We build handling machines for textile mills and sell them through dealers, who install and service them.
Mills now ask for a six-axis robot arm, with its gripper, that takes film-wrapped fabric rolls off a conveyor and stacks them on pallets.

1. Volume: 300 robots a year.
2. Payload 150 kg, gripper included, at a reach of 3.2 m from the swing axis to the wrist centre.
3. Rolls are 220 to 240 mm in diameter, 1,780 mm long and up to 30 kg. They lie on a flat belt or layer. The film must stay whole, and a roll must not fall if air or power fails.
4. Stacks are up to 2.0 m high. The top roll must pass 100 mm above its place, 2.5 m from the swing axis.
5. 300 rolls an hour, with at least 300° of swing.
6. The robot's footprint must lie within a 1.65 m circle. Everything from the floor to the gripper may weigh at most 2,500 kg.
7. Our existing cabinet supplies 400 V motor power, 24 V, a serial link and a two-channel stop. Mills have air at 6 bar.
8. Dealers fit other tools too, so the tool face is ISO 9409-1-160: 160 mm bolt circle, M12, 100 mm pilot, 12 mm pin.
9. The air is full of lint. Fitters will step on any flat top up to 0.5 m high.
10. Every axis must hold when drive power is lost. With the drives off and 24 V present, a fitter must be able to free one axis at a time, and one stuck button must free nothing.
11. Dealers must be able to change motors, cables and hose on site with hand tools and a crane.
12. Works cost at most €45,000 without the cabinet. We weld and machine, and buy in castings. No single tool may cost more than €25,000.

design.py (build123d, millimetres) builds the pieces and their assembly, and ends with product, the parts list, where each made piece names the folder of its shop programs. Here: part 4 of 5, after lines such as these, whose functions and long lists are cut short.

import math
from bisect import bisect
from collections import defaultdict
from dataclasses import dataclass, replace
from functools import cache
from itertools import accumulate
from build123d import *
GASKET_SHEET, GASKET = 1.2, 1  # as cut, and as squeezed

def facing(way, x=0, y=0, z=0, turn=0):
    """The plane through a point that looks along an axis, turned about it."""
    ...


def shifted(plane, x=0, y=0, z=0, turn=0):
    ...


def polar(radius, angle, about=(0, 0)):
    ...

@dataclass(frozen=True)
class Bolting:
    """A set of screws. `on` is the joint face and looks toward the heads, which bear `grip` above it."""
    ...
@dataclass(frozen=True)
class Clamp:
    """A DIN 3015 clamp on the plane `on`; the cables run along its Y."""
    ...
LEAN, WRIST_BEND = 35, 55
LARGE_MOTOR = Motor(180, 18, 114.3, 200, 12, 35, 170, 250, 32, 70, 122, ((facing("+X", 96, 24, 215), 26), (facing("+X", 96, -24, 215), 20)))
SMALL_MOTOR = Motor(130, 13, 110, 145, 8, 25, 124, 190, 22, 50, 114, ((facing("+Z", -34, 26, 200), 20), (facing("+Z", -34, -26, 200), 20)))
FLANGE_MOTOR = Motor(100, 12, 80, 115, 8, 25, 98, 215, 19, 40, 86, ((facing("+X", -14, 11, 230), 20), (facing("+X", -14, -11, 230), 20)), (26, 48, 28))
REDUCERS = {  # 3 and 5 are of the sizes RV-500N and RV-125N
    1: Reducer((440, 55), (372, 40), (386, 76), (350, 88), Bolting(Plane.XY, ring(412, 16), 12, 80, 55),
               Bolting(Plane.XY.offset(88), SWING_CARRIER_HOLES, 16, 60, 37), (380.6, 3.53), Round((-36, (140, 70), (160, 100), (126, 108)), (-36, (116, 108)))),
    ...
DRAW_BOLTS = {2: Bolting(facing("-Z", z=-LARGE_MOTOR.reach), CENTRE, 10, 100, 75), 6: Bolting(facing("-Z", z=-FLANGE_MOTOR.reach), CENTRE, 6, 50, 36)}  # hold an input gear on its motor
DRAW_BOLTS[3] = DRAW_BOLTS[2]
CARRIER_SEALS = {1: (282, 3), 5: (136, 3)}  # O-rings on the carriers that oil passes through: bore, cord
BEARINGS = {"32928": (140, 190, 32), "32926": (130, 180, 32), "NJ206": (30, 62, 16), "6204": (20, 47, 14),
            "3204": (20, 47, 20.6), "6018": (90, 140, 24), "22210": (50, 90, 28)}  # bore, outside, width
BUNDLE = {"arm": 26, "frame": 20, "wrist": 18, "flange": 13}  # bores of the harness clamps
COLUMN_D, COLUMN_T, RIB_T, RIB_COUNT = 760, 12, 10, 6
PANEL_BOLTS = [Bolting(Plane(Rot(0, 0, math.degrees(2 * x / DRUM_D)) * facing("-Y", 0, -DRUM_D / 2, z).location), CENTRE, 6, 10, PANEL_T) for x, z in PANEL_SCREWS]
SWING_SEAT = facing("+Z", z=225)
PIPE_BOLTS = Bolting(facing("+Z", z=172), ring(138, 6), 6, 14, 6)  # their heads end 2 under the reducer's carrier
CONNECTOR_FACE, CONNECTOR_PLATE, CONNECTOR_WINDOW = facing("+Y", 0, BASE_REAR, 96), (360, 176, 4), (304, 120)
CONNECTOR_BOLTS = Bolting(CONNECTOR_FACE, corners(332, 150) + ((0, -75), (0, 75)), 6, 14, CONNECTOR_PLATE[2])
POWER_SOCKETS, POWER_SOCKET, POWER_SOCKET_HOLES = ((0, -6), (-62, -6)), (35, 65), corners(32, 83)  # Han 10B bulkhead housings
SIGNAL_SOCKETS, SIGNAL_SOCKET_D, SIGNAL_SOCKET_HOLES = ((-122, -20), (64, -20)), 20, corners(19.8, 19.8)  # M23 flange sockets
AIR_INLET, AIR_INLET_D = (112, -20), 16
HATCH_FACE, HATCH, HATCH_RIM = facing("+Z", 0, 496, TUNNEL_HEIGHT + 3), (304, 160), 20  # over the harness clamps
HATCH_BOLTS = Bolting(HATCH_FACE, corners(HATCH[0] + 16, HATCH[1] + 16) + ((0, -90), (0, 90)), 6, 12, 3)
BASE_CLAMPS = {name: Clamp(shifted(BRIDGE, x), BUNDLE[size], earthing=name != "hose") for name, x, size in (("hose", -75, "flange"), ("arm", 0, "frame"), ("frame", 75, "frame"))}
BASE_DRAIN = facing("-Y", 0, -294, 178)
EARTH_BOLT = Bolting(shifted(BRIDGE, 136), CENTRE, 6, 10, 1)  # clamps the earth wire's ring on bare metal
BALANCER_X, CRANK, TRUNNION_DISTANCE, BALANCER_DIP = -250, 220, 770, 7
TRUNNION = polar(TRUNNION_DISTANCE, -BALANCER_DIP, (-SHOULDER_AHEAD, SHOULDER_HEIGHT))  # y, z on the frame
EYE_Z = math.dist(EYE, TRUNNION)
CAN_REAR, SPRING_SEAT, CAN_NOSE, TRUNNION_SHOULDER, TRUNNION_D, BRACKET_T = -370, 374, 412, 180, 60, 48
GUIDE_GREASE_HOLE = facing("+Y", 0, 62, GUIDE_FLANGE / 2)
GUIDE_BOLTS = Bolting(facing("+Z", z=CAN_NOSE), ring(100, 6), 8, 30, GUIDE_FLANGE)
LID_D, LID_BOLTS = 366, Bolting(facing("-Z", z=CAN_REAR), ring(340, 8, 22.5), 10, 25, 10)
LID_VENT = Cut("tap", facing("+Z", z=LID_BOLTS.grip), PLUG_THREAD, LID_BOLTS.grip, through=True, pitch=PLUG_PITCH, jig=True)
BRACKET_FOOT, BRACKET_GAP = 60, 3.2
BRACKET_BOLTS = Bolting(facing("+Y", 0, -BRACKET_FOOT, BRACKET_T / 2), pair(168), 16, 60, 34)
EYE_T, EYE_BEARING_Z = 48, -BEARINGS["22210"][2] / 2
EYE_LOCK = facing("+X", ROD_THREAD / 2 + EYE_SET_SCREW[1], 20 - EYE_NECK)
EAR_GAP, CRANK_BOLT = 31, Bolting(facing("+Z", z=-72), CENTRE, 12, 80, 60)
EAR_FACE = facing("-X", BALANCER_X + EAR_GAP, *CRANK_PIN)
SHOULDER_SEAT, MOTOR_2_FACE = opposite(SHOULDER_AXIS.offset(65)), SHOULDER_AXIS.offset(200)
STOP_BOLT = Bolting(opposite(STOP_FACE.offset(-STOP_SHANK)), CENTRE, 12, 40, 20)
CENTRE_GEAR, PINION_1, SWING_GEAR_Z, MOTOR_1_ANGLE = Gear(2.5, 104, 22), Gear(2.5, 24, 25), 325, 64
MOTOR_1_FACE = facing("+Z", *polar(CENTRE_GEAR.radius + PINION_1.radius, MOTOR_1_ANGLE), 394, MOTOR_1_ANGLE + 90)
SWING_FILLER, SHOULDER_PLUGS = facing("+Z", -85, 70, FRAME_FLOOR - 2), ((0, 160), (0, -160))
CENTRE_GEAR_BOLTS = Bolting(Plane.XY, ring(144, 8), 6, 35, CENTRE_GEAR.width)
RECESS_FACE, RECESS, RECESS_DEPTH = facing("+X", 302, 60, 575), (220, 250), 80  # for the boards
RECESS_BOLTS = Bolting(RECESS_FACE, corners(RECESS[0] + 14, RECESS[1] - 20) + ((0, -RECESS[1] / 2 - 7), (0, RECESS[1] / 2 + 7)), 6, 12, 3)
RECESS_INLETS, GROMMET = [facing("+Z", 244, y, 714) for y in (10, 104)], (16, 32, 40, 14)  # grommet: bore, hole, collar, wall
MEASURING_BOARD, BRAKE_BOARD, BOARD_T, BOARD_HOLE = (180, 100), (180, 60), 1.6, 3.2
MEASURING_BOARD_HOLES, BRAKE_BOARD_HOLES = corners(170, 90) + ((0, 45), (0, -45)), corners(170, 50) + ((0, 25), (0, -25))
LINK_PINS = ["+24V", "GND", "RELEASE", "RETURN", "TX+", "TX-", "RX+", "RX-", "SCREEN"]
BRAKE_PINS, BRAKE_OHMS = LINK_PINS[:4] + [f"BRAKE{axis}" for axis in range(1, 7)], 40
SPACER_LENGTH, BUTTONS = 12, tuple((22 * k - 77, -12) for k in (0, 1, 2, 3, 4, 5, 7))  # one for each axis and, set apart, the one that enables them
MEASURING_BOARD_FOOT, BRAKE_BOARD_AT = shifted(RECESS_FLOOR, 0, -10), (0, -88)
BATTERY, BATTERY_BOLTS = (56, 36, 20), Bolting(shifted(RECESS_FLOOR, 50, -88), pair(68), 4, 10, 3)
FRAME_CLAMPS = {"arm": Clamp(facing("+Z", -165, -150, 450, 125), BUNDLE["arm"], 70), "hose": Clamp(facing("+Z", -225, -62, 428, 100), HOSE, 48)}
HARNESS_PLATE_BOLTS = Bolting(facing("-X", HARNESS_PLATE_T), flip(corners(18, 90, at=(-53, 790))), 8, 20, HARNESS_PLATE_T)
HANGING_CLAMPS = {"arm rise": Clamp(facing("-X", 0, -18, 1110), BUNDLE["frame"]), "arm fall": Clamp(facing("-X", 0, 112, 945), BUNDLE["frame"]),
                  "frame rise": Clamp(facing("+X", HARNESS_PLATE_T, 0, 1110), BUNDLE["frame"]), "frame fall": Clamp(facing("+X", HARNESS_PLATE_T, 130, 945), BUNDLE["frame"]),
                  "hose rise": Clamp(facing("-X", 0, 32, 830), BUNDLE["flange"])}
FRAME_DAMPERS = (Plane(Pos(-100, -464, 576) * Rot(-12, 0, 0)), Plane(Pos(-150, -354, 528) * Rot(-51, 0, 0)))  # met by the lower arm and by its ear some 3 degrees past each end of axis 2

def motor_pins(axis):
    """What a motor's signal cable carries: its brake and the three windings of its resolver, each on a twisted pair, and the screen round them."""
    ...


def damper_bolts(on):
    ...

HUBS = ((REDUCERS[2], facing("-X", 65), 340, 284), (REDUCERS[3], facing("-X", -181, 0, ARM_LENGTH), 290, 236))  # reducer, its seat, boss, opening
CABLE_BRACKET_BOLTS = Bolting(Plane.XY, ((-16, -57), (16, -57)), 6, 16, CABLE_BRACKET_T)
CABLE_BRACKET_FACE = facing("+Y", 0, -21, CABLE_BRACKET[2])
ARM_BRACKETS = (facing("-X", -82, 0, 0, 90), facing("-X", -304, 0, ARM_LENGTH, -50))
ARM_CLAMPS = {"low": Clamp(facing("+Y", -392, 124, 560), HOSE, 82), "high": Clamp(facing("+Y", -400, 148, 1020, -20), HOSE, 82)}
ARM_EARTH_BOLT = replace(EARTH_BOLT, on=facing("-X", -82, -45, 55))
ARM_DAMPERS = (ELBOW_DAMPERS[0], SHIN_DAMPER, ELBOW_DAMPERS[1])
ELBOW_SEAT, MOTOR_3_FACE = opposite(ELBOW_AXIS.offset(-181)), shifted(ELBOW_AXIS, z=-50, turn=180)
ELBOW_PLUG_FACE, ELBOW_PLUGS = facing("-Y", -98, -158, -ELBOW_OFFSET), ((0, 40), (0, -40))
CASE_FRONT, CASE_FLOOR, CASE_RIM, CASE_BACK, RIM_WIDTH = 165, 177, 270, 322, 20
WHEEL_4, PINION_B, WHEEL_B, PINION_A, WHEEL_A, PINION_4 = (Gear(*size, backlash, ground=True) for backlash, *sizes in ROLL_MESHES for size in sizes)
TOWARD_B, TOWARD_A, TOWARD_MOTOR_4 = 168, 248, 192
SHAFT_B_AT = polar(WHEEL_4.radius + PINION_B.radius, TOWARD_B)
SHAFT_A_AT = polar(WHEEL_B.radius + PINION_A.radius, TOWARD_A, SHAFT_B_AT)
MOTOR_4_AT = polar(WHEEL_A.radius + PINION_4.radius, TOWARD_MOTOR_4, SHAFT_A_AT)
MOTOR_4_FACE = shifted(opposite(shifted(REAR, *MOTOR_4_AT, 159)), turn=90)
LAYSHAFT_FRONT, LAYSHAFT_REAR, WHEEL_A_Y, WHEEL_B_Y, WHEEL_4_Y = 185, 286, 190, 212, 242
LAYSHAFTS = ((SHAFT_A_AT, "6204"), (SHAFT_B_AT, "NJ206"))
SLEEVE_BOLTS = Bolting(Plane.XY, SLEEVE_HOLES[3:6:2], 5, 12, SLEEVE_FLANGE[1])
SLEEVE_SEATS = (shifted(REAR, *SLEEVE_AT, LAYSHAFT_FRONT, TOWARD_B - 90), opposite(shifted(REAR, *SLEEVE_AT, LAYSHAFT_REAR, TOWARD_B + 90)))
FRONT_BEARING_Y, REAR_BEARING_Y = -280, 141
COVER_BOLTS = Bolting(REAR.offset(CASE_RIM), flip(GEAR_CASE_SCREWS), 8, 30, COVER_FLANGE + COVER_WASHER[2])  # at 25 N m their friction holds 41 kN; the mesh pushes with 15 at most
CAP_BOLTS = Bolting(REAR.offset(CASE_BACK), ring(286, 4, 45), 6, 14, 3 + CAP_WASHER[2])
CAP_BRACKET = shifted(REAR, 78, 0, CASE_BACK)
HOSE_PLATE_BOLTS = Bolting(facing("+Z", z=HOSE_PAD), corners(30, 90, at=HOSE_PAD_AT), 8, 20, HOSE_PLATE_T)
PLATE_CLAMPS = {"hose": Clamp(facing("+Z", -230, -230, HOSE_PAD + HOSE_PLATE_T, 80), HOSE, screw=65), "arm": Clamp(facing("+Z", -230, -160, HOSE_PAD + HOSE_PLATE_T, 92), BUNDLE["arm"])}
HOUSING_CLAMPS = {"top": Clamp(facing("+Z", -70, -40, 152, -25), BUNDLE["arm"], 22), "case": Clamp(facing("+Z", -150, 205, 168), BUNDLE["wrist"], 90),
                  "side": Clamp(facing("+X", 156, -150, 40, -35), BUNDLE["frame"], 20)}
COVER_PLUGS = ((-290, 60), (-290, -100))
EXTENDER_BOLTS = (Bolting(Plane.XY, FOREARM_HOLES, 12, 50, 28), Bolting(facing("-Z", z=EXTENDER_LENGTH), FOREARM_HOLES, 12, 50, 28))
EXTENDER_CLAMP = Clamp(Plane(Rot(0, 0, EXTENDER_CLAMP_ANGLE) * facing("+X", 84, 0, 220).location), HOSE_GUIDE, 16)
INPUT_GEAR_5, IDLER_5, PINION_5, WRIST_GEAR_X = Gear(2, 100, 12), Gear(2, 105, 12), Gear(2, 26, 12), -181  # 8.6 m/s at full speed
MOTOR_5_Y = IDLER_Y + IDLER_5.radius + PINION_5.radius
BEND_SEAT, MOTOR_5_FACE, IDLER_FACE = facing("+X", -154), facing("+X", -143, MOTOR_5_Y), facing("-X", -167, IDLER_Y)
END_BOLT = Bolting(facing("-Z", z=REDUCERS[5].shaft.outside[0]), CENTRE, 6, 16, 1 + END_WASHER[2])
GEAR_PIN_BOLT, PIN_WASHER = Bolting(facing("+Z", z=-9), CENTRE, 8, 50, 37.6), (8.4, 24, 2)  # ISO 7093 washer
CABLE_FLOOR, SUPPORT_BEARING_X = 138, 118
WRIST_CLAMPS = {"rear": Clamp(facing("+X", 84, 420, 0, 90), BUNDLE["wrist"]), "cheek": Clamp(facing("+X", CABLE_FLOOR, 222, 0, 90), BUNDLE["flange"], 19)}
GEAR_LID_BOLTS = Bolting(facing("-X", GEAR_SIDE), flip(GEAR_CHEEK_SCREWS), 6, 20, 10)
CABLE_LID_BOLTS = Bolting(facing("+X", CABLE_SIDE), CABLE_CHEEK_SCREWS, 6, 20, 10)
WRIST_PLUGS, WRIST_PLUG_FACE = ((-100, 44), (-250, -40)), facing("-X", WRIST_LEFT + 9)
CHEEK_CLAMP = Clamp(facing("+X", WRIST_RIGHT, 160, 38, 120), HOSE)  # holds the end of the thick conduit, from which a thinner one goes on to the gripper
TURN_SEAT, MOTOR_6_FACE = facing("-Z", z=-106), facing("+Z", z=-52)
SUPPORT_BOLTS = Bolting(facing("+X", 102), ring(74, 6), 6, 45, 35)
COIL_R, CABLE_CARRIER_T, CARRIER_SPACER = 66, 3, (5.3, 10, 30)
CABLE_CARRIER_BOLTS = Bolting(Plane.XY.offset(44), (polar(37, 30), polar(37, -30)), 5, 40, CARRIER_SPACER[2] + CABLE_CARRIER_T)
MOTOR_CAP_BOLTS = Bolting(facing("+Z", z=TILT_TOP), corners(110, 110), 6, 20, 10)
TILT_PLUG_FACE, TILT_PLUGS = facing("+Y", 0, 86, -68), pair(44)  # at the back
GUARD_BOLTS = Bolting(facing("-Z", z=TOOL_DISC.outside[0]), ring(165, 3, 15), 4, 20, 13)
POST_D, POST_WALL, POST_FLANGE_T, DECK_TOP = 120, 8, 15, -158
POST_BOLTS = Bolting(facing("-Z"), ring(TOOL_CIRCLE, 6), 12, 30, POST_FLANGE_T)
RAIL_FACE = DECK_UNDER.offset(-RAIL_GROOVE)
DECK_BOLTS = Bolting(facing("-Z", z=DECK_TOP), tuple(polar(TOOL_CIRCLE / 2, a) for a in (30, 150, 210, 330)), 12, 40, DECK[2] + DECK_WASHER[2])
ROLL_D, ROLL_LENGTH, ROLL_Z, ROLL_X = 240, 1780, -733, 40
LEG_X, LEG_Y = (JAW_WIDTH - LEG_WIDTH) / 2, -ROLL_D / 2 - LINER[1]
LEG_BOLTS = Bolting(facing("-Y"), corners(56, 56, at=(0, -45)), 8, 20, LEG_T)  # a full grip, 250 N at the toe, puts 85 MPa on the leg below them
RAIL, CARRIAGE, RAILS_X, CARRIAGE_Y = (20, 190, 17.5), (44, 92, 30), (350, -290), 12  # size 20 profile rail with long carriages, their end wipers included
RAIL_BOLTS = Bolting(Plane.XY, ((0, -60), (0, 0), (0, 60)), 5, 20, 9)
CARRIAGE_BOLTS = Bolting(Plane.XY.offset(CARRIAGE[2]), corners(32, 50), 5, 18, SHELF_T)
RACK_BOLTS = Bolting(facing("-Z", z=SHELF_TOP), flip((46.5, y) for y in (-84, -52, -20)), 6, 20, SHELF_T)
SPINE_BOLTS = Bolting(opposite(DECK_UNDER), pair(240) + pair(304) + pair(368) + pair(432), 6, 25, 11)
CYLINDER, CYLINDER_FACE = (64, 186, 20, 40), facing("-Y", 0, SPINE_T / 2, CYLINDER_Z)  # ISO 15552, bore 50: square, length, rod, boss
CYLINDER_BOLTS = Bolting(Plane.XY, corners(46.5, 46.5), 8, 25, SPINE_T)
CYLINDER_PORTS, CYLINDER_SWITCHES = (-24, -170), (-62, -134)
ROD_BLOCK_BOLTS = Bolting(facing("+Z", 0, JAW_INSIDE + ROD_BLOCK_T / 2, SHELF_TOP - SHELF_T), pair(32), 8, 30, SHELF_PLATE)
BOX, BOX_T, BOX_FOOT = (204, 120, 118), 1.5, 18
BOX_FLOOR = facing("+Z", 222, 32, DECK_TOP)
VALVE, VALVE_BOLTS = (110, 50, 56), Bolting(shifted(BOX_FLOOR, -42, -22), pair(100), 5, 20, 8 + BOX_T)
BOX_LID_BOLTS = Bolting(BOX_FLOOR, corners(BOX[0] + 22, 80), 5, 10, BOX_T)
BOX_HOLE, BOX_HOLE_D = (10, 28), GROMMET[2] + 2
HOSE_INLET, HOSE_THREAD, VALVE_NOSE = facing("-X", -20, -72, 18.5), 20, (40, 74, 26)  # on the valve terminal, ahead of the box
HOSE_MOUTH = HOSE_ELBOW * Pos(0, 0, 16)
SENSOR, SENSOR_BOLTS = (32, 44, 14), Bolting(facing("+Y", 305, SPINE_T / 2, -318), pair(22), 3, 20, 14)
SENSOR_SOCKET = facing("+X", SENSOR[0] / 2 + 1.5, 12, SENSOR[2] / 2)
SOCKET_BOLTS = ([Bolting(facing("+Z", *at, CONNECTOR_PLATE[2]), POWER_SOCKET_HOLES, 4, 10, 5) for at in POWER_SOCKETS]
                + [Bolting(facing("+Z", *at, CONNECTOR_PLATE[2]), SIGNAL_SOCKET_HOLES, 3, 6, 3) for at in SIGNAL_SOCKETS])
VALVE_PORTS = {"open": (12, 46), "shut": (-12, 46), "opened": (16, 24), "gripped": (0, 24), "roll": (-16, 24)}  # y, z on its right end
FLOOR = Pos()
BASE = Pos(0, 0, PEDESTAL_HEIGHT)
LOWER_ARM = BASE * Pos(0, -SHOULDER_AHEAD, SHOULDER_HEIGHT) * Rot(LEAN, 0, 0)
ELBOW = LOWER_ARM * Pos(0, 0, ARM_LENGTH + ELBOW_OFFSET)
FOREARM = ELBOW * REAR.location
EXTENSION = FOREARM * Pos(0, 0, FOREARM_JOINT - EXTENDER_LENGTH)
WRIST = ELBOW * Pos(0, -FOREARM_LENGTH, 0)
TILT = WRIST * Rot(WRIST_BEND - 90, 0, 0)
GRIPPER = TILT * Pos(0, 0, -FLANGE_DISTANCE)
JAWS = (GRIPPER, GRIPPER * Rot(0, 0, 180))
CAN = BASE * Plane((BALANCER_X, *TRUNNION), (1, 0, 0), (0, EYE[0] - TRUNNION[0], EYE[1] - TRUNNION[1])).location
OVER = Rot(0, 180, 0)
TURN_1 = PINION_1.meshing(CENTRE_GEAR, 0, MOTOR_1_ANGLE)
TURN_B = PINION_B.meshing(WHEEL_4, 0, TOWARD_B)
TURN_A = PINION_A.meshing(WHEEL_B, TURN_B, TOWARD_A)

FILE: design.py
TURN_4 = PINION_4.meshing(WHEEL_A, TURN_A, TOWARD_MOTOR_4)
TURN_IDLER = IDLER_5.meshing(INPUT_GEAR_5, 180, 180)
TURN_5 = PINION_5.meshing(IDLER_5, TURN_IDLER, 180)

REDUCER_AT = {1: BASE * SWING_SEAT.location, 2: BASE * SHOULDER_SEAT.location, 3: ELBOW * ELBOW_SEAT.location, 5: WRIST * BEND_SEAT.location, 6: TILT * TURN_SEAT.location}
CARRIER_AT = REDUCER_AT | {2: LOWER_ARM * HUBS[0][1].location, 5: TILT * BEND_SEAT.location}
CARRIER_SEAL_AT = {axis: CARRIER_AT[axis] * Pos(0, 0, REDUCERS[axis].carrier[1] - 0.4 * cord) for axis, (_, cord) in CARRIER_SEALS.items()}
MOTOR_AT = {1: BASE * MOTOR_1_FACE.location, 2: BASE * MOTOR_2_FACE.location, 3: ELBOW * MOTOR_3_FACE.location,
            4: ELBOW * MOTOR_4_FACE.location, 5: WRIST * MOTOR_5_FACE.location, 6: TILT * MOTOR_6_FACE.location}
PINION_1_AT = BASE * Pos(MOTOR_1_FACE.origin.X, MOTOR_1_FACE.origin.Y, SWING_GEAR_Z - 1) * Rot(0, 0, TURN_1)
PINION_4_AT = FOREARM * Pos(*MOTOR_4_AT, MOTOR_4_FACE.origin.Y + SMALL_MOTOR.reach) * Rot(0, 0, TURN_4) * Rot(180, 0, 0)
WRIST_GEARS = WRIST * facing("-X", WRIST_GEAR_X).location
PINION_5_AT = WRIST_GEARS * Pos(-MOTOR_5_Y, 0, PINION_5.width) * Rot(0, 0, TURN_5) * Rot(180, 0, 0)
ROTOR_AT = MOTOR_AT | {1: PINION_1_AT * Pos(0, 0, LARGE_MOTOR.reach), 3: MOTOR_AT[3] * Rot(0, 0, 180), 4: PINION_4_AT * Pos(0, 0, SMALL_MOTOR.reach), 5: PINION_5_AT * Pos(0, 0, SMALL_MOTOR.reach)}
INPUT_AT = REDUCER_AT | {axis: REDUCER_AT[axis] * Rot(0, 0, 180) for axis in (2, 3, 6)}
SHAFT_A = FOREARM * Pos(*SHAFT_A_AT, WHEEL_A_Y + WHEEL_A.width) * Rot(0, 0, TURN_A)
SHAFT_B = FOREARM * Pos(*SHAFT_B_AT, WHEEL_B_Y + WHEEL_B.width) * Rot(0, 0, TURN_B)
GEAR_PINS = (WRIST * IDLER_FACE.location, GRIPPER * RAIL_FACE.location)
EYE_AT = CAN * Pos(0, 0, EYE_Z) * facing("-X").location
CRANK_PIN_AT = LOWER_ARM * EAR_FACE.location
GUIDE_NIPPLE_AT = CAN * GUIDE_BOLTS.on.location * GUIDE_GREASE_HOLE.location
BEARING_AT = {
    "32928": [FOREARM * Pos(0, 0, FRONT_BEARING_Y)], "32926": [FOREARM * Pos(0, 0, REAR_BEARING_Y)],
    **{size: [FOREARM * Pos(*at, y) for y in (LAYSHAFT_FRONT - BEARINGS[size][2], LAYSHAFT_REAR)] for at, size in LAYSHAFTS},
    "3204": [pin * Pos(0, 0, 6) for pin in GEAR_PINS], "6018": [WRIST * facing("+X", SUPPORT_BEARING_X).location], "22210": [EYE_AT * Pos(0, 0, EYE_BEARING_Z)]}
BRACKETS = [BASE * Pos(BALANCER_X, *TRUNNION) * Rot(0, -90 * s, 0) * Pos(0, 0, TRUNNION_SHOULDER + BRACKET_GAP) for s in (1, -1)]
CABLE_BRACKETS = [LOWER_ARM * foot.location for foot in ARM_BRACKETS] + [ELBOW * CAP_BRACKET.location]
SUPPORT_AT = TILT * SUPPORT_BOLTS.on.location
CABLE_CARRIER_AT = SUPPORT_AT * CABLE_CARRIER_BOLTS.on.offset(CARRIER_SPACER[2]).location
CONNECTORS, HATCH_LID = BASE * CONNECTOR_FACE.offset(GASKET).location, BASE * HATCH_FACE.offset(GASKET).location
RECESS_LID, MOTOR_CAP_AT = BASE * RECESS_FACE.offset(GASKET).location, TILT * Pos(0, 0, GASKET)
SQUEEZED = Pos(0, 0, (GASKET - GASKET_SHEET) / 2)
BOARD_FOOT = BASE * MEASURING_BOARD_FOOT.location
BRAKE_BOARD_PLACE = RECESS_LID * Pos(*BRAKE_BOARD_AT, -SPACER_LENGTH - BOARD_T)
GROMMETS = [BASE * on.location for on in RECESS_INLETS] + [GRIPPER * BOX_FLOOR.location * Pos(BOX_HOLE)]
VALVE_AT = GRIPPER * VALVE_BOLTS.on.location * Pos(0, 0, BOX_T)
RAILS = [jaw * Pos(x, 0, 0) * RAIL_FACE.location for jaw in JAWS for x in RAILS_X]
LEGS = [jaw * Pos(s * LEG_X, LEG_Y, DECK_TOP) for jaw in JAWS for s in (-1, 1)]
DAMPERS = [BASE * on.location for on in FRAME_DAMPERS] + [LOWER_ARM * on.location for on in ARM_DAMPERS]
PLUGS = [("ground", BASE * BASE_DRAIN.location), ("frame", BASE * SWING_FILLER.location), *(("frame", MOTOR_AT[2] * Pos(at)) for at in SHOULDER_PLUGS),
         *(("elbow housing", ELBOW * ELBOW_PLUG_FACE.location * Pos(at)) for at in ELBOW_PLUGS), *(("elbow housing", FOREARM * Pos(*at, CASE_BACK - 4)) for at in COVER_PLUGS),
         *(("forearm", WRIST * WRIST_PLUG_FACE.location * Pos(at)) for at in WRIST_PLUGS), *(("tilting housing", TILT * TILT_PLUG_FACE.location * Pos(at)) for at in TILT_PLUGS),
         ("balancer", CAN * LID_BOLTS.on.location * LID_VENT.on.location)]
CLAMPS = {  # name: body, link, clamp
    **{f"base {name}": ("ground", BASE, c) for name, c in BASE_CLAMPS.items()},
    **{f"frame {name}": ("frame", BASE, c) for name, c in FRAME_CLAMPS.items()},
    **{name: ("frame", BASE, c) for name, c in HANGING_CLAMPS.items()},
    "shoulder": ("lower arm", CABLE_BRACKETS[0], Clamp(shifted(CABLE_BRACKET_FACE, turn=45), BUNDLE["arm"])),
    "elbow": ("lower arm", CABLE_BRACKETS[1], Clamp(shifted(CABLE_BRACKET_FACE, turn=180), BUNDLE["arm"])),
    **{f"arm {name}": ("lower arm", LOWER_ARM, c) for name, c in ARM_CLAMPS.items()},
    **{f"plate {name}": ("elbow housing", ELBOW, c) for name, c in PLATE_CLAMPS.items()},
    **{f"housing {name}": ("elbow housing", ELBOW, c) for name, c in HOUSING_CLAMPS.items()},
    "cap": ("elbow housing", CABLE_BRACKETS[2], Clamp(shifted(CABLE_BRACKET_FACE, turn=90), BUNDLE["wrist"])),
    "neck": ("forearm", EXTENSION, EXTENDER_CLAMP),
    **{f"wrist {name}": ("forearm", WRIST, c) for name, c in WRIST_CLAMPS.items()},
    "wrist hose": ("forearm", WRIST, CHEEK_CLAMP)}

# ---------------------------------------------------------------- Order of assembly

BODIES, SCREWS = defaultdict(list), defaultdict(list)


def up(place, sign=1):
    return Plane(place).z_dir * sign


def put(body, copies, way, travel):
    """A step of the order. `body` is one name, or one for each copy."""
    copies = [copies] if isinstance(copies, str) else list(copies)
    for name, copy in zip([body] * len(copies) if isinstance(body, str) else body, copies):
        BODIES[name].append(copy)
    return {"put": copies, "from": way, "travel": travel}


def group(name, steps, way, travel):
    return [{"group": name, "steps": steps}, {"put": [f"@{name}"], "from": way, "travel": travel}]


def numbered(piece, first, last):
    return [f"{piece}-{k}" for k in range(first, last + 1)]


def screw_in(body, link, bolts):
    places = SCREWS[bolts.m, bolts.length]
    places += [link * place for place in bolts.places()]
    return put(body, numbered(f"Screw M{bolts.m}x{bolts.length}", len(places) - len(bolts.at) + 1, len(places)), up(link * bolts.on.location), bolts.length + 5)


def screw_round(body, link, bolts):
    """Screws that are brought in from the side, one by one."""
    return [screw_in(body, link, replace(bolts, at=(at,))) for at in bolts.at]


def clamp_copy(name):
    piece = CLAMPS[name][2].piece
    return f"{piece}-{[n for n, (_, _, c) in CLAMPS.items() if c.piece == piece].index(name) + 1}"


def clamp_places(bore, earthing=False):
    return [link * c.on.location for _, link, c in CLAMPS.values() if (c.bore, c.earthing) == (bore, earthing)]


def fit_clamps(*names):
    return [step for name in names for body, link, c in [CLAMPS[name]] for step in (put(body, clamp_copy(name), up(link * c.on.location), 60), screw_in(body, link, c.bolts))]


def fit_cable_bracket(k, name):
    body, place, _ = CLAMPS[name]
    return [*group(f"{name} bracket", [put(body, f"Cable bracket-{k}", up(place), 20), *fit_clamps(name)], up(place), 400), screw_in(body, place, CABLE_BRACKET_BOLTS)]


def fit_dampers(body, *numbers):
    return [step for k in numbers for step in (put(body, f"Damper-{k}", up(DAMPERS[k - 1]), 40), screw_in(body, DAMPERS[k - 1], damper_bolts(Plane.XY)))]


MOTOR_COPY = {1: ("Large", 1), 2: ("Large", 2), 3: ("Large", 3), 4: ("Small", 1), 5: ("Small", 2), 6: ("Flange", 1)}
MOTORS = {"Large": LARGE_MOTOR, "Small": SMALL_MOTOR, "Flange": FLANGE_MOTOR}


def motor(axis, part):
    size, k = MOTOR_COPY[axis]
    return f"{size} motor {part}-{k}"

def fit_motor(axis, body, pinion):
    way, rotor = up(MOTOR_AT[axis]), f"rotor {axis}"
    steps = [put([body, rotor, body, body], [motor(axis, part) for part in ("case", "rotor", "brake", "resolver")], way, 20), put(body, motor(axis, "seal"), -way, 80)]
    steps += ([put(rotor, pinion, -way, 80)] if pinion else []) + ([screw_in(rotor, MOTOR_AT[axis], DRAW_BOLTS[axis])] if axis in DRAW_BOLTS else [])
    return [*group(f"motor {axis}", steps, way, 450), screw_in(body, MOTOR_AT[axis], MOTORS[MOTOR_COPY[axis][0]].bolts())]


def fit_reducer(axis, case, *moving):
    bolts = REDUCERS[axis].case_bolts
    way = up(REDUCER_AT[axis] * bolts.on.location)
    return [put(case, f"Reducer {axis} seal-1", way, 150), put([case, *moving], [f"Reducer {axis} {part}-1" for part in ("case", "carrier", "input")[:1 + len(moving)]], way, 250),
            screw_in(case, REDUCER_AT[axis], bolts)]


def bearing(size, k, inner, outer, way, travel=60):
    return put([inner, outer], [f"Bearing {size} inner-{k}", f"Bearing {size} outer-{k}"], way, travel)


UP, LEFT, RIGHT, AHEAD = Vector(0, 0, 1), Vector(-1, 0, 0), Vector(1, 0, 0), Vector(0, -1, 0)
BACK, ROD_WAY = up(FOREARM), up(CAN)


def fit_sleeve(k):
    place = ELBOW * SLEEVE_SEATS[k - 1].location
    return [put("elbow housing", f"Eccentric sleeve-{k}", up(place), 130), screw_in("elbow housing", place, SLEEVE_BOLTS)]


def build_layshaft(name, place, size, *ends):
    """On the bench, with a bearing pressed onto each of `ends`."""
    body = f"{name.lower()} layshaft"
    return {"group": body, "steps": [put(body, f"{name} layshaft-1", BACK, 20), put(body, f"{name} key-1", Plane(place).x_dir, 20), put(body, f"{name} wheel-1", -BACK, 80),
                                     *(bearing(size, k, body, "elbow housing", way) for k, way in enumerate(ends, 1))]}


def fit_rail(k, place):
    """Its carriage is pushed off each screw in turn."""
    return [put(["gripper", "front jaw" if k < 3 else "rear jaw"], [f"Guide rail-{k}", f"Guide carriage-{k}"], -UP, 40),
            *(step | {"aside": {f"Guide carriage-{k}": Plane(place).y_dir * by}} for step, by in zip(screw_round("gripper", place, RAIL_BOLTS), (40, 40, -12)))]


def build_jaw(k, name):
    jaw, out = JAWS[k - 1], AHEAD * (3 - 2 * k)
    legs = (2 * k - 1, 2 * k)
    steps = [put(name, f"Jaw beam-{k}", UP, 20), put(name, f"Jaw shelf-{k}", -out, 40), put(name, f"Jaw rack-{k}", UP, 80), screw_in(name, jaw, RACK_BOLTS)]
    for n in legs:
        steps += [*group(f"leg {n}", [put(name, f"Jaw leg-{n}", out, 20), put(name, f"Jaw liner-{n}", -out, 80)], out, 100), screw_in(name, LEGS[n - 1], LEG_BOLTS)]
    if k == 1:
        steps += [put(name, "Rod block-1", -UP, 100), screw_in(name, jaw, ROD_BLOCK_BOLTS)]
    return [*group(name, steps, -UP, 100), *(screw_in(name, RAILS[n - 1] * Pos(0, CARRIAGE_Y), CARRIAGE_BOLTS) for n in legs)]


ORDER = [
    # Base and axis 1
    put("ground", "Base-1", UP, 50),
    *group("pipe", [put("ground", "Cable pipe-1", UP, 20), put("ground", "Pipe ring-1", -UP, 20)], UP, 200), screw_in("ground", BASE, PIPE_BOLTS),
    *fit_reducer(1, "ground", "frame", "centre gear"),
    put("centre gear", "Centre gear-1", UP, 100), screw_in("centre gear", BASE * Pos(0, 0, SWING_GEAR_Z), CENTRE_GEAR_BOLTS),
    put("frame", "Carrier 1 seal-1", UP, 100),
    *group("frame", [put("frame", "Turning frame-1", UP, 20), put("frame", "Pipe seal-1", -UP, 100), put("frame", "Stop pin-1", -UP, 200), screw_in("frame", BASE, STOP_BOLT)], UP, 200),
    screw_in("frame", CARRIER_AT[1], REDUCERS[1].carrier_bolts),
    *fit_motor(1, "frame", "Swing pinion-1"),
    *fit_dampers("frame", 1, 2), screw_in("ground", BASE, EARTH_BOLT),
    *fit_clamps("base hose", "base arm", "base frame", "frame arm", "frame hose"),
    *group("harness plate", [put("frame", "Harness plate-1", LEFT, 20), *fit_clamps(*HANGING_CLAMPS)], LEFT, 200), screw_in("frame", BASE, HARNESS_PLATE_BOLTS),
    put("frame", numbered("Board stud", 1, 6), RIGHT, 100), put("frame", "Measuring board-1", RIGHT, 100),
    screw_in("frame", BOARD_FOOT, Bolting(Plane.XY.offset(SPACER_LENGTH), MEASURING_BOARD_HOLES, 3, 6, BOARD_T)),
    put("frame", "Battery-1", RIGHT, 100), screw_in("frame", BASE, BATTERY_BOLTS), put("frame", numbered("Grommet", 1, 2), UP, 20),
    # Axis 2
    *fit_reducer(2, "frame", "lower arm"),
    put("lower arm", "Lower arm-1", LEFT, 500), screw_in("lower arm", CARRIER_AT[2], REDUCERS[2].carrier_bolts),
    *fit_motor(2, "frame", "Reducer 2 input-1"),
    *fit_dampers("lower arm", 3, 4, 5), screw_in("lower arm", LOWER_ARM, ARM_EARTH_BOLT),
    # Axis 3
    *group("elbow", [put("elbow housing", "Elbow housing-1", RIGHT, 20), *fit_reducer(3, "elbow housing", "lower arm")], RIGHT, 200),
    screw_in("lower arm", CARRIER_AT[3], REDUCERS[3].carrier_bolts),
    *fit_motor(3, "elbow housing", "Reducer 3 input-1"),
    *fit_cable_bracket(1, "shoulder"), *fit_cable_bracket(2, "elbow"),
    # Axis 4; for service its motor comes off before that of axis 3
    bearing("32928", 1, "forearm", "elbow housing", -BACK), put("elbow housing", "Shaft seal-1", -BACK, 40), put("elbow housing", "Case seal-1", BACK, 160),
    put("forearm", "Forearm shaft-1", -BACK, 650),
    bearing("32926", 1, "forearm", "elbow housing", BACK, 200), put("forearm", "Bearing spacer-1", BACK, 170),
    put("forearm", "Forearm key-1", LEFT, 20), *fit_sleeve(1),
    build_layshaft("First", SHAFT_A, "6204", -BACK, BACK), {"put": ["@first layshaft"], "from": BACK, "travel": 170},
    build_layshaft("Second", SHAFT_B, "NJ206", -BACK), {"put": ["@second layshaft"], "path": [BACK * 45, Plane(FOREARM).x_dir * 12 + Plane(FOREARM).y_dir * 6, BACK * 125]},  # its wheel dips under the first's bearing
    put("forearm", "Roll wheel-1", BACK, 100), put("forearm", "Tab washer-1", BACK, 60), put("forearm", "Forearm nut-1", BACK, 60),  # the nut draws the hot wheel up to its shoulder
    bearing("NJ206", 2, "second layshaft", "elbow housing", BACK),
    put("elbow housing", numbered("Dowel", 1, 2), BACK, 30),
    *group("gear cover", [put("elbow housing", "Gear cover-1", BACK, 20), *fit_sleeve(2), put("elbow housing", "Gear cover seal-1", -BACK, 20)], BACK, 70),
    put("elbow housing", numbered("Cover washer", 1, len(COVER_BOLTS.at)), BACK, 50), screw_in("elbow housing", ELBOW, COVER_BOLTS), put("elbow housing", "Pipe seal-2", BACK, 30),
    *fit_motor(4, "elbow housing", "Roll pinion-1"),
    *fit_cable_bracket(3, "cap"),
    put("elbow housing", "Hose plate-1", up(ELBOW), 60), screw_in("elbow housing", ELBOW, HOSE_PLATE_BOLTS),
    put("forearm", "Dowel-3", -BACK, 30), put("forearm", "Extender-1", -BACK, 40), *screw_round("forearm", EXTENSION, EXTENDER_BOLTS[1]),
    # Wrist, built on a bench
    *group("wrist", [
        put("forearm", "Wrist fork-1", UP, 20), put("forearm", "Dowel-4", BACK, 30),
        *group("axis 6", [put("tilting housing", "Tilting housing-1", UP, 20), *fit_reducer(6, "tilting housing", "gripper"),
                          *group("tool disc", [put("gripper", "Tool disc-1", UP, 20), put("gripper", "Dowel-7", UP, 30), put("gripper", "Guard ring-1", UP, 30),
                                               screw_in("gripper", GRIPPER * OVER, GUARD_BOLTS)], -UP, 40),
                          screw_in("gripper", CARRIER_AT[6], REDUCERS[6].carrier_bolts),
                          *fit_motor(6, "tilting housing", "Reducer 6 input-1")], -BACK, 400),
        put("tilting housing", "Carrier 5 seal-1", LEFT, 100), *fit_reducer(5, "forearm", "tilting housing", "bend wheel"), screw_in("tilting housing", CARRIER_AT[5], REDUCERS[5].carrier_bolts),
        *group("support", [put("tilting housing", "Support shaft-1", RIGHT, 20), bearing("6018", 1, "tilting housing", "forearm", LEFT)], RIGHT, 80), screw_in("tilting housing", TILT, SUPPORT_BOLTS),
        put("tilting housing", numbered("Carrier spacer", 1, 2), RIGHT, 40), put("tilting housing", "Cable carrier-1", RIGHT, 40),
        screw_in("tilting housing", SUPPORT_AT, CABLE_CARRIER_BOLTS),
        *fit_motor(5, "forearm", None), put("rotor 5", "Bend pinion-1", LEFT, 50), put("bend wheel", "Bend wheel-1", LEFT, 40),
        put("bend wheel", "End washer-1", LEFT, 20), screw_in("bend wheel", INPUT_AT[5], END_BOLT),
        put("forearm", "Gear pin-1", LEFT, 60),
        *group("idler", [put("idler", "Bend idler-1", LEFT, 20), bearing("3204", 1, "forearm", "idler", LEFT), put("idler", "Idler ring-1", LEFT, 20)], LEFT, 50),
        put("forearm", "Pin washer-1", LEFT, 20), screw_in("forearm", GEAR_PINS[0], GEAR_PIN_BOLT),
        put("forearm", "Wrist gear gasket-1", LEFT, 40), put("forearm", "Wrist gear cover-1", LEFT, 40), screw_in("forearm", WRIST, GEAR_LID_BOLTS),
        *fit_clamps("wrist rear", "wrist cheek")], -BACK, 60),
    *screw_round("forearm", EXTENSION, EXTENDER_BOLTS[0]),
    # Balancer, closed in a press; a split sleeve on the rod holds the springs whenever the crank pin goes in or out
    *group("balancer", [
        put("balancer", "Balancer housing-1", UP, 20), put("balancer", "Guide bush-1", ROD_WAY, 100), screw_in("balancer", CAN, GUIDE_BOLTS),
        put("balancer", "Rod wiper-1", ROD_WAY, 20), put("balancer", "Grease nipple-3", up(GUIDE_NIPPLE_AT), 20),
        put("balancer", ["Outer spring-1", "Inner spring-1"], -ROD_WAY, 770),
        *group("piston", [put("balancer rod", "Balancer rod-1", UP, 20), put("balancer rod", "Balancer piston-1", -ROD_WAY, 60), put("balancer rod", "Piston nut-1", -ROD_WAY, 30)], -ROD_WAY, 930),
        put("balancer", "Balancer lid-1", -ROD_WAY, 30), screw_in("balancer", CAN, LID_BOLTS),
        *group("eye", [put("balancer rod", "Rod eye-1", UP, 20), bearing("22210", 1, "lower arm", "balancer rod", LEFT), put("lower arm", "Crank spacer-1", RIGHT, 30)], ROD_WAY, 60),
        put("balancer rod", "Eye set screw-1", up(EYE_AT * EYE_LOCK.location), 30),
        *(step for k, place in enumerate(BRACKETS, 1) for step in group(f"trunnion {k}", [
            put("frame", f"Trunnion bracket-{k}", UP, 20), put("frame", f"Trunnion bush-{k}", up(place, -1), 60), put("frame", f"Grease nipple-{k}", -AHEAD, 20)], up(place), 70))], BACK, 700),
    *(screw_in("frame", place, BRACKET_BOLTS) for place in BRACKETS),
    put("lower arm", "Crank pin-1", LEFT, 130), screw_in("lower arm", CRANK_PIN_AT, CRANK_BOLT),
    # Harness and covers
    *fit_clamps("plate arm", "housing top", "housing case", "housing side"),
    put("ground", "Connector gasket-1", -AHEAD, 20),
    *group("connectors", [put("ground", "Connector plate-1", -AHEAD, 20), put("ground", [*numbered("Power socket", 1, 2), *numbered("Signal socket", 1, 2), "Air inlet-1"], -AHEAD, 40),
                          *(screw_in("ground", CONNECTORS, b) for b in SOCKET_BOLTS)], -AHEAD, 60),
    screw_in("ground", CONNECTORS, CONNECTOR_BOLTS.own()),
    put("tilting housing", "Motor cap gasket-1", UP, 100), put("tilting housing", "Motor cap-1", UP, 100), screw_in("tilting housing", MOTOR_CAP_AT, MOTOR_CAP_BOLTS),
    put("forearm", "Wrist gasket-1", RIGHT, 50), put("forearm", "Wrist cable cover-1", RIGHT, 50), screw_in("forearm", WRIST, CABLE_LID_BOLTS),
    put("elbow housing", "Cable cap-1", BACK, 150), put("elbow housing", numbered("Cap washer", 1, 4), BACK, 20), screw_in("elbow housing", ELBOW, CAP_BOLTS),
    put("frame", "Board cover gasket-1", RIGHT, 20),
    *group("board cover", [
        put("frame", "Board cover-1", RIGHT, 20), put("frame", numbered("Button boot", 1, len(BUTTONS)), LEFT, 20), put("frame", numbered("Board spacer", 1, 6), LEFT, 20),
        screw_in("frame", RECESS_LID * Pos(BRAKE_BOARD_AT), Bolting(Plane.XY, BRAKE_BOARD_HOLES, 3, 8, RECESS_BOLTS.grip)), put("frame", "Brake board-1", LEFT, 20),
        screw_in("frame", BRAKE_BOARD_PLACE, Bolting(facing("-Z", z=BOARD_T), BRAKE_BOARD_HOLES, 3, 6, BOARD_T))], RIGHT, 60),
    screw_in("frame", RECESS_LID, RECESS_BOLTS.own()),
    *(put(body, f"Oil plug-{k}", up(place), 20) for k, (body, place) in enumerate(PLUGS, 1)),
    *group("pedestal", [
        put("ground", "Pedestal foot-1", UP, 20), put("ground", "Pedestal column-1", UP, 40), put("ground", numbered("Pedestal rib", 1, RIB_COUNT), UP, 560),
        put("ground", "Pedestal skirt-1", UP, 560), put("ground", "Front skirt-1", UP, 560), put("ground", "Pedestal deck-1", UP, 120),
        put("ground", "Pedestal top-1", UP, 40), put("ground", numbered("Guide pin", 1, 2), UP, 40),
        put("ground", "Front panel-1", AHEAD, 240), *(screw_in("ground", FLOOR, bolts) for bolts in PANEL_BOLTS)], -UP, 60),
    *(put("ground", numbered(piece, k, k + 1), UP, 110) for k in (1, 3, 5, 7) for piece in ("Foot washer", "Foot bolt")),
    # Gripper
    put("gripper", "Tool dowel-1", -UP, 30),
    *group("post", [put("gripper", "Post foot-1", UP, 20), put("gripper", "Post tube-1", UP, 20), put("gripper", "Post head-1", UP, 20)], -UP, 40),
    screw_in("gripper", GRIPPER, POST_BOLTS),  # through the holes in the post's foot, before the deck covers them
    *group("gripper", [
        put("gripper", "Gripper deck-1", UP, 20), put("gripper", numbered("Dowel", 5, 6), UP, 30),
        *(step for k, place in enumerate(RAILS, 1) for step in fit_rail(k, place)),
        put("gripper", "Gear pin-2", -UP, 20), *group("jaw pinion", [put("jaw pinion", "Jaw pinion-1", UP, 20), bearing("3204", 2, "gripper", "jaw pinion", -UP)], -UP, 40),
        put("gripper", "Pin washer-2", -UP, 20), screw_in("gripper", GEAR_PINS[1], GEAR_PIN_BOLT),
        *build_jaw(1, "front jaw"), *build_jaw(2, "rear jaw"),
        {"group": "spine", "steps": [put("gripper", "Gripper spine-1", UP, 20), put(["gripper", "front jaw"], ["Cylinder barrel-1", "Cylinder rod-1"], -AHEAD, 150),
                                     screw_in("gripper", GRIPPER, CYLINDER_BOLTS.moved(CYLINDER_FACE))]},
        {"put": ["@spine"], "path": [-AHEAD * 36, -UP * 150]}, screw_in("gripper", GRIPPER, SPINE_BOLTS),
        put("front jaw", "Rod washer-1", AHEAD, 30), put("front jaw", "Rod nut-1", AHEAD, 30),
        put("gripper", "Roll sensor-1", -AHEAD, 30), screw_in("gripper", GRIPPER, SENSOR_BOLTS),
        put("gripper", "Grommet-3", UP, 20), put("gripper", "Valve box-1", UP, 10), put("gripper", "Valve terminal-1", -AHEAD, 52), screw_in("gripper", GRIPPER, VALVE_BOLTS),
        put("gripper", "Valve box lid-1", UP, 120), screw_in("gripper", GRIPPER, BOX_LID_BOLTS)], -UP, 40),
    put("gripper", numbered("Deck washer", 1, 4), -UP, 45), screw_in("gripper", GRIPPER, DECK_BOLTS),
    # Outside hose
    put("gripper", "Hose plug-1", LEFT, 12), *fit_clamps("arm low", "arm high", "plate hose", "neck", "wrist hose"),
    put("ground", "Hatch gasket-1", UP, 20), put("ground", "Hatch cover-1", UP, 20), screw_in("ground", HATCH_LID, HATCH_BOLTS.own()),
    put("gripper", "Fabric roll-1", RIGHT, ROLL_LENGTH),
]

# ---------------------------------------------------------------- Wiring
# The cabinet holds the six drives, the 24 V supply and the two-channel stop circuit; a stop cuts the drives, one channel opens RELEASE and the other RETURN, and either closes the brakes.
# Motors 1, 2:     400 V, 11 A each, from their drives by Power socket-2 and the frame harness.
# Motors 3 to 6:   400 V, 11, 6.3, 6.3 and 4.2 A, by Power socket-1 and the arm harness.
# PE:              from the leading earth contact of each power socket to each motor's case, which earths its link, and by wires of their own to the base and the lower arm.
# +24V, RELEASE:   24 V, 4 A fused, and back by GND and RETURN; by Signal socket-1 to the measuring board, and by the brake link to the brake board.
# Brakes 1 to 6:   24 V, 0.6 A each, from the brake board by the measuring board and each motor's signal cable. By hand, an axis's button switches plus and the enabling button the return.
# Screens:         those of the power cables and the cabinet link are clamped all round to the base; those of the signal cables meet on the measuring board, whose studs bond them to the frame.
#                  At each motor a pin and the plug's shell take them to its case; motor 6 has its plugs inside its metal cap.
# Resolvers:       excited and read by the measuring board through the signal cables; it reports by RS-422, and without 24 V goes on counting turns on the 3.6 V battery.
# Gripper:         24 V, 0.5 A, the valve's two coils, two cylinder switches and the roll sensor by Signal socket-2; air at 6 bar from the inlet. Both run in the outside hose.
# Outside hose:    its slack winds round the forearm as axis 4 turns, and its last loop round the gripper's post as axis 6 turns; both are long enough for the whole travel.

POWER_CABLES = {1: (2.5, 10.1, 11), 2: (2.5, 10.1, 11), 3: (2.5, 10.1, 11), 4: (1, 7.5, 6.3), 5: (1, 7.5, 6.3), 6: (0.75, 6.9, 4.2)}  # mm2, diameter, amps
PHASES = {"U": "brown", "V": "black", "W": "grey"}
EARTH_PIN = 19  # a power socket's PE contact, which makes first and is bonded to its housing
COLOURS = ("white", "brown", "green", "yellow", "grey", "pink", "blue", "red")  # DIN 47100, twisted in pairs
GRIPPER_PINS = ("+24V tool", "0V tool", "OPEN", "SHUT", "OPENED", "GRIPPED", "ROLL", "PE", "SCREEN tool")


def way(link, *points):
    return [(link * Pos(p)).position for p in points]


def end(copy, by, mouth, **more):
    return {"on": copy, "by": by, "at": mouth.position, "out": up(mouth), "row": more.get("exit", Plane(mouth).y_dir).cross(up(mouth)), **more}


def panel_end(socket, k, **more):
    """The back of a socket on the connector plate; its crimped contacts are pushed home through the hatch."""
    points, by, depth = {"Power": (POWER_SOCKETS, f"heavy-duty {EARTH_PIN}", 20), "Signal": (SIGNAL_SOCKETS, "M23 12", 16)}[socket]
    return end("Connector plate-1", by, CONNECTORS * Pos(*points[k - 1], CONNECTOR_PLATE[2] - depth) * OVER, drawn=f"{socket} socket-{k}", fitted_in_place=True,
               amps={"Power": 16, "Signal": 7.5}[socket], keyed="coding pins", **more)


def power_ends(k, clamp):
    """Behind a power socket the jackets end, and all earth cores are spliced to the one wire of its PE contact."""
    strip, bond = way(BASE * BASE_CLAMPS[clamp].on.location, (0, 64, 24), (20, 110, 86))
    return {"drives": panel_end("Power", k, after="@connectors"), "strip": {"by": "strip", "at": strip, "along": -AHEAD}, "bond": {"by": "splice", "at": bond, "along": UP}}


def motor_ends(axis, plugs, **more):
    sockets = MOTORS[MOTOR_COPY[axis][0]].sockets
    return {f"{use} {axis}": end(motor(axis, "case"), by, MOTOR_AT[axis] * mouth.location, keyed="marker sleeve", **more)
            for use, by, (mouth, _) in zip(("power", "signal"), plugs, sockets)}


def board_end(name, reference):
    return {"board": f"{name} board-1", "ref": reference, "fitted_in_place": True, "keyed": "a blanked cavity"}


def clamped(*names):
    return {name: {"by": clamp_copy(name), "at": bore.position, "along": Plane(bore).y_dir}
            for name in names for _, link, c in [CLAMPS[name]] for bore in [link * c.on.location * Pos(0, 0, c.size[1] / 2)]}


def through(name, sign=1):
    guide = clamped(name)[name]
    return [guide["at"] + guide["along"] * sign * side for side in (40, -40)]


def in_grommet(k):
    return {"grommet": {"by": f"Grommet-{k}", "at": (GROMMETS[k - 1] * Pos(0, 0, -5)).position, "along": UP}}


def signal_cable(size, d, start, finish, nets, amps, first_pin=1):
    return {"kind": f"{len(COLOURS)}x{size} screened robot cable", "d": d, "from": start, "to": finish,
            "cores": [[net, str(first_pin + k), str(k + 1), (*COLOURS, "screen")[k], amps[k] if k < len(amps) else 0.02] for k, net in enumerate(nets)]}


def motor_cables(*axes):
    cables = []
    for n, axis in enumerate(axes):
        size, d, amps = POWER_CABLES[axis]
        *pins, earth, screen = "12635" if MOTOR_COPY[axis][0] == "Large" else "12345"  # an M23 power plug has its leading earth contact in third place
        phases = [[f"{phase}{axis}", str(5 * n + k), pin, colour, amps] for k, ((phase, colour), pin) in enumerate(zip(PHASES.items(), pins), 1)]
        cables += [{"kind": f"4x{size} screened robot cable 600 V", "d": d, "from": "strip", "to": f"power {axis}",
                    "cores": [*phases, [f"PE{axis}", str(5 * n + 4), earth, "green-yellow", 0], [f"SCREEN{axis}", str(5 * n + 5), screen, "screen", 0]]},
                   signal_cable(0.25, 6.8, f"J{3 + (axis - 1) // 2}", f"signal {axis}", motor_pins(axis), (0.6, 0.6), 1 + 9 * (n % 2))]
    return cables


def power_wires(*axes):
    wires = [["PE", "bond.1", to, "2.5 mm2 flex green-yellow 600 V"] for to in (f"drives.{EARTH_PIN}", "earth.1")]
    for n, axis in enumerate(axes):
        size, _, amps = POWER_CABLES[axis]
        wires += [[f"{phase}{axis}", f"strip.{5 * n + k}", f"drives.{3 * n + k}", f"{size} mm2 flex {colour} 600 V", amps] for k, (phase, colour) in enumerate(PHASES.items(), 1)]
        wires += [[f"PE{axis}>PE", f"strip.{5 * n + 4}", "bond.1", f"{size} mm2 flex green-yellow 600 V"], [f"SCREEN{axis}>PE", f"strip.{5 * n + 5}", "bond.1", f"{size} mm2 flex white"]]
    return wires


def coil(start=70, steps=14):
    """The way of motor 6's cables round axis 5, from where they come in along the cheek's floor up to their carrier."""
    wrap = 630 + WRIST_BEND - start
    return way(WRIST, *((151 + 17 * k / steps, *polar(COIL_R - 6, start + wrap * k / steps)) for k in range(steps)))


def air_hose(d, start, finish):
    return {"kind": "PU air hose", "d": d, "from": start, "to": finish}


LARGE_PLUGS, SMALL_PLUGS = ("M23 6", "M17 9"), ("M17 7", "M17 9")
CYLINDER_AT = GRIPPER * CYLINDER_FACE.location
ON_CARRIER = {"carrier": {"tie": "Cable carrier-1", "at": (CABLE_CARRIER_AT * Pos(COIL_R, 0, -7)).position, "along": Plane(CABLE_CARRIER_AT).y_dir}}

HARNESSES = [
    {"name": "Frame", "after": clamp_copy("housing side"),
     "ends": {**power_ends(2, "frame"), "link": panel_end("Signal", 1, after="@connectors"), "J1": board_end("Measuring", "J1"), "J3": board_end("Measuring", "J3"),
              "earth": {"on": "Screw M6x10-1", "by": "ring M6", "at": (BASE * EARTH_BOLT.on.location).position, "out": -AHEAD, "row": UP},
              **motor_ends(1, LARGE_PLUGS, exit=UP), **motor_ends(2, LARGE_PLUGS)},
     "holds": clamped("base frame", "frame rise", "frame fall") | in_grommet(1),
     "runs": [["drives", 126, "strip", 64, "base frame"], ["link", 196, "base frame"], ["strip", 90, "bond", 160, "earth"],
              {"via": ["base frame", 1485, *way(BASE, (55, 180, 50), (28, 10, 130), (28, 0, 400), (29, 0, 800)), "frame rise",
                       405, *way(BASE, (29, 65, 1195), (29, 130, 1120)), "frame fall"], "cover": "braid"},
              ["frame fall", 350, *way(BASE, (10, 160, 800)), "power 1"],
              ["frame fall", 600, *way(BASE, (110, 110, 845), (350, -20, 840)), "power 2"],
              ["frame fall", 385, *way(BASE, (100, 100, 830), (200, 40, 800)), "grommet"],
              ["grommet", 500, *way(BASE, (200, 50, 810), (20, 190, 770)), "signal 1"],
              ["grommet", 340, *way(BASE, (290, 0, 800), (400, -80, 780)), "signal 2"],
              ["grommet", 89, "J1"], ["grommet", 91, "J3"]],
     "wires": power_wires(1, 2),
     "cables": [*motor_cables(1, 2), signal_cable(0.5, 8.1, "link", "J1", LINK_PINS, (1, 1, 3.6, 3.6))]},
    {"name": "Arm", "after": clamp_copy("housing side"),
     "ends": {**power_ends(1, "arm"), "J4": board_end("Measuring", "J4"), "J5": board_end("Measuring", "J5"),
              "earth": {"on": "Screw M6x10-2", "by": "ring M6", "at": (LOWER_ARM * ARM_EARTH_BOLT.on.location).position, "out": up(LOWER_ARM), "row": LEFT},
              **motor_ends(3, LARGE_PLUGS), **motor_ends(4, SMALL_PLUGS), **motor_ends(5, SMALL_PLUGS, exit=BACK), **motor_ends(6, ("Mini-Fit 2x3", "Micro-Fit 2x5"))},
     "holds": clamped("base arm", "arm rise", "arm fall", "frame arm", "shoulder", "elbow", "plate arm", "housing top", "housing side", "housing case", "cap", "wrist rear", "wrist cheek")
              | in_grommet(2) | ON_CARRIER,
     "runs": [["drives", 123, "strip", 64, "base arm"], ["strip", 90, "bond"],
              {"via": ["base arm", 1490, *way(BASE, (0, 160, 50), (-14, -12, 130), (-18, -20, 400), (-21, -18, 800)), "arm rise",
                       405, *way(BASE, (-21, 47, 1195), (-21, 112, 1120)), "arm fall",
                       670, *way(BASE, (-30, 105, 740), (-58, 45, 570), (-85, -70, 480)), "frame arm",
                       695, *way(BASE, (-290, -235, 485), (-350, -270, 600), (-270, -280, 710)), "shoulder",
                       1400, *way(LOWER_ARM, (-160, 0, 130), (-240, 0, 400), (-320, 0, 700), (-335, 0, 1000), (-335, -30, 1190)), "elbow",
                       760, *way(LOWER_ARM, (-460, -30, 1320), (-440, -120, 1440), (-360, -175, 1580)), "plate arm"], "cover": "braid"},  # a wide arch, for the cables' bend radius over axis 3
              {"via": ["frame arm", 760, *way(BASE, (-50, -95, 510), (70, -70, 570), (150, 20, 700), (185, 90, 815)), "grommet"], "cover": "braid"},
              ["grommet", 92, "J4"], ["grommet", 91, "J5"], ["shoulder", 190, *way(LOWER_ARM, (-125, -25, 95)), "earth"],
              {"via": ["plate arm", 215, "housing top", 510, *way(ELBOW, (20, 50, 190), (150, 10, 170)), "housing side"], "cover": "ties"},
              ["housing side", 365, *way(ELBOW, (190, -250, -90)), "power 3"], ["housing side", 310, *way(ELBOW, (190, -235, -70)), "signal 3"],
              ["housing side", 310, *way(ELBOW, (240, -210, -90)), "power 4"], ["housing side", 335, *way(ELBOW, (260, -210, -90)), "signal 4"],
              {"via": ["housing top", 280, "housing case"], "cover": "ties"},
              {"via": ["housing case", 420, *way(ELBOW, (-160, 330, 165), (-180, 400, 70)), "cap",
                       1700, *way(ELBOW, (-5, 330, 0), (0, 0, 0), (0, -600, 0), (20, -1000, 0)), "wrist rear"], "cover": "braid"},
              ["wrist rear", 115, "power 5"], ["wrist rear", 120, "signal 5"], ["wrist rear", 212, "wrist cheek", 820, *coil(), "carrier"],
              ["carrier", 430, *way(TILT, (166, 34, 42), (150, 4, 18), (115, 4, -8), (68, 9, 12), (59, 11, 100), (48, 11, 168)), "power 6"],
              ["carrier", 450, *way(TILT, (166, 30, 48), (150, -5, 18), (115, -5, -8), (68, -9, 12), (59, -11, 100), (48, -11, 168)), "signal 6"]],
     "wires": power_wires(3, 4, 5, 6),
     "cables": motor_cables(3, 4, 5, 6)},
    {"name": "Brake link", "after": clamp_copy("housing side"),
     "ends": {"J2": {"board": "Measuring board-1", "ref": "J2"}, "J1": {"board": "Brake board-1", "ref": "J1"}},
     "runs": [["J2", 200, *way(BASE, (255, 15, 480), (272, 45, 550)), "J1"]],
     "wires": [[net, f"J2.{pin}", f"J1.{pin}", f"AWG20 {colour}", amps]
               for pin, (net, colour, amps) in enumerate(zip(BRAKE_PINS, ("red", "black", "orange", "violet", *COLOURS), (0.6, 0.6, 3.6, 0.6, *[0.6] * 6)), 1)]},
    {"name": "Battery lead", "after": "Battery-1",
     "ends": {"pack": end("Battery-1", "lead", BASE * BATTERY_BOLTS.on.location * facing("+Y", -10, BATTERY[1] / 2, 14).location), "J6": {"board": "Measuring board-1", "ref": "J6"}},
     "runs": [["pack", 75, *way(BASE, (262, 108, 516)), "J6"]],
     "wires": [["VBAT", "pack.1", "J6.1", "AWG24 red", 0.02], ["GND", "pack.2", "J6.2", "AWG24 black", 0.02]]},

    {"name": "Gripper", "after": "Valve terminal-1",
     "ends": {**{name: end("Valve terminal-1", "fitting" if k < 2 else "M8 3", VALVE_AT * facing("+X", VALVE[0] / 2 - 10, *at).location, keyed="marker sleeve")
                 for k, (name, at) in enumerate(VALVE_PORTS.items())},
              **{name: end("Cylinder barrel-1", "fitting", CYLINDER_AT * facing("+X", CYLINDER[0] / 2 + 14, 0, z).location) for name, z in zip(("rod side", "cap side"), CYLINDER_PORTS)},
              **{name: end("Cylinder barrel-1", "lead", CYLINDER_AT * facing("+X", CYLINDER[0] / 2 + 4, 0, z).location, fitted_in_place=True)  # slid into their slot last
                 for name, z in zip(("front switch", "rear switch"), CYLINDER_SWITCHES)},
              "sensor": end("Roll sensor-1", "M8 3", GRIPPER * SENSOR_BOLTS.on.location * SENSOR_SOCKET.location)},
     "holds": in_grommet(3) | {"fork": {"at": (GROMMETS[2] * Pos(-4, -6, -56)).position, "along": Vector(1, 1, 4)}},
     "runs": [*([name, length, *way(VALVE_AT, (115, y + 20, z + 25), (70, 52, z + 40)), "grommet"] for (name, (y, z)), length in zip(VALVE_PORTS.items(), (250, 265, 200, 205, 215))),
              {"via": ["grommet", 52, "fork"], "cover": "sleeve"},
              ["fork", 205, "rod side"], ["fork", 210, "front switch"], ["fork", 235, "rear switch"], ["fork", 245, "cap side"], ["fork", 125, "sensor"]],
     "cables": [air_hose(6, "open", "cap side"), air_hose(6, "shut", "rod side"),
                *({"kind": "3x0.25 cable", "d": 4.3, "from": port, "to": sensor,
                   "cores": [[net, pin, pin, colour, 0.03] for net, pin, colour in (("+24V tool", "1", "brown"), ("0V tool", "3", "blue"), (port.upper(), "2", "black"))]}  # the plug marks its signal pin 4
                  for port, sensor in (("opened", "front switch"), ("gripped", "rear switch"), ("roll", "sensor")))]},
    {"name": "Outside hose", "after": clamp_copy("wrist hose"),
     "ends": {"signals": panel_end("Signal", 2), "air": end("Air inlet-1", "fitting", CONNECTORS * Pos(*AIR_INLET, CONNECTOR_PLATE[2] - 16) * OVER),
              "tool": end("Valve terminal-1", "M23 12", VALVE_AT * HOSE_INLET.location * HOSE_MOUTH, drawn="Hose plug-1", fitted_in_place=True)},
     "holds": clamped("base hose", "hose rise", "frame hose", "arm low", "arm high", "plate hose", "wrist hose"),
     "runs": [["signals", 191, "base hose"], ["air", 191, "base hose"],
              ["base hose", 1175, *way(BASE, (-55, 180, 55), (-18, 34, 130), (-18, 26, 400)), "hose rise",
               690, *way(BASE, (-36, 66, 888), (-54, 100, 840), (-60, 98, 720), (-82, 62, 540), (-150, -35, 462)), "frame hose"],
              {"via": ["frame hose", 1225, *way(BASE, (-420, -120, 500), (-540, -250, 720), (-500, -400, 1050)), "arm low", 465, "arm high",
                       900, *way(LOWER_ARM, (-465, 100, 1200), (-470, 20, 1340), (-440, -110, 1500), (-350, -205, 1620)), "plate hose",
                       1830, *way(ELBOW, (-60, -245, 185), (110, -270, 160), (210, -330, 90), (170, -500, 45)), *through("neck"),
                       *way(WRIST, (150, 560, 110), (225, 340, 90)), "wrist hose"], "cover": "conduit 26"},
              {"via": ["wrist hose", 1160, *way(GRIPPER, (235, -25, 255), (225, -230, 150), (210, -390, 20), (200, -310, -30), (170, -150, -70)), "tool"], "cover": "conduit 16.5"}],
     "cables": [signal_cable(0.25, 6.8, "signals", "tool", GRIPPER_PINS, (0.5, 0.5, 0.1, 0.1)), air_hose(8, "air", "tool")]},
]
# ---------------------------------------------------------------- The product

WHITE, BLACK = "#e9e8e3 paint", "#1b1b1d paint"
IRON, ALLOY, PLATE, GEAR_STEEL = "ductile iron", "aluminium A356", "mild steel S235", "case-hardening steel 16MnCr5"
MADE = {
    (PLATE, WHITE): ["Pedestal foot", "Pedestal column", "Pedestal rib", "Pedestal skirt", "Front skirt", "Pedestal deck", "Pedestal top", "Hatch cover", "Board cover", "Balancer lid", "Hose plate", "Harness plate", "Guard ring"],
    (PLATE, "#f7f7f5 paint"): ["Front panel"],
    (PLATE, "zinc steel"): ["Connector plate", "Cable bracket", "Cable carrier", "End washer", "Rod block"],
    (PLATE, BLACK): ["Post head", "Post tube", "Post foot", "Jaw beam", "Jaw shelf"],
    ("structural steel S355", BLACK): ["Jaw leg"],
    ("steel DC01", WHITE): ["Valve box", "Valve box lid"],
    (IRON, WHITE): ["Base", "Turning frame", "Lower arm", "Elbow housing", "Forearm shaft", "Extender", "Wrist fork", "Tilting housing", "Balancer housing", "Trunnion bracket", "Rod eye"],
    (ALLOY, WHITE): ["Gear cover", "Wrist gear cover", "Wrist cable cover", "Motor cap"],
    ("ABS", "#e9e8e3 plastic"): ["Cable cap"],
    (GEAR_STEEL, "steel"): ["Centre gear", "Swing pinion", "Roll pinion", "First wheel", "Second wheel", "Roll wheel", "First layshaft", "Second layshaft", "Bend pinion", "Bend idler", "Bend wheel", "Jaw pinion"],
    ("steel C45", "steel"): ["Bearing spacer", "Eccentric sleeve", "Crank spacer", "Gear pin", "Support shaft", "Balancer piston"],
    ("steel C45", "blackened steel"): ["Guide pin", "Tool disc", "Jaw rack"],
    ("alloy steel 42CrMo4", WHITE): ["Stop pin"],
    ("alloy steel 42CrMo4", "chrome"): ["Balancer rod"],
    ("alloy steel 42CrMo4", "blackened steel"): ["Crank pin"],
    ("phosphor bronze", "bronze"): ["Guide bush", "Trunnion bush"],
    ("aluminium 6061-T6", "aluminium"): ["Cable pipe"],
    ("aluminium 6061-T6", BLACK): ["Gripper deck", "Gripper spine"],
    ("FR4", "green plastic"): ["Measuring board", "Brake board"],
    ("rubber NBR", "black rubber"): ["Wrist gasket", "Wrist gear gasket", "Motor cap gasket", "Board cover gasket", "Hatch gasket", "Connector gasket", "Jaw liner"],
}


def tapped_holes(cuts):
    return [thread for cut in cuts for thread in cut.threads()]


def axial_thread(male, d, pitch, start, end):
    return {"male": male, "d": d, "pitch": pitch, "from": [0, 0, start], "to": [0, 0, end]}


def bought(name, finish, material, grams, threads=()):
    return {"bought": name, "finish": finish, "material": material, "grams": grams, **({"threads": list(threads)} if threads else {})}


PIECES = {name: {"folder": name.lower().replace(" ", "_"), "material": material, "finish": finish} for (material, finish), names in MADE.items() for name in names}
PIECES |= {f"{which} spring": {"folder": f"{which.lower()}_spring", "material": "spring steel", "finish": "blackened steel"} for which in ("Outer", "Inner")}
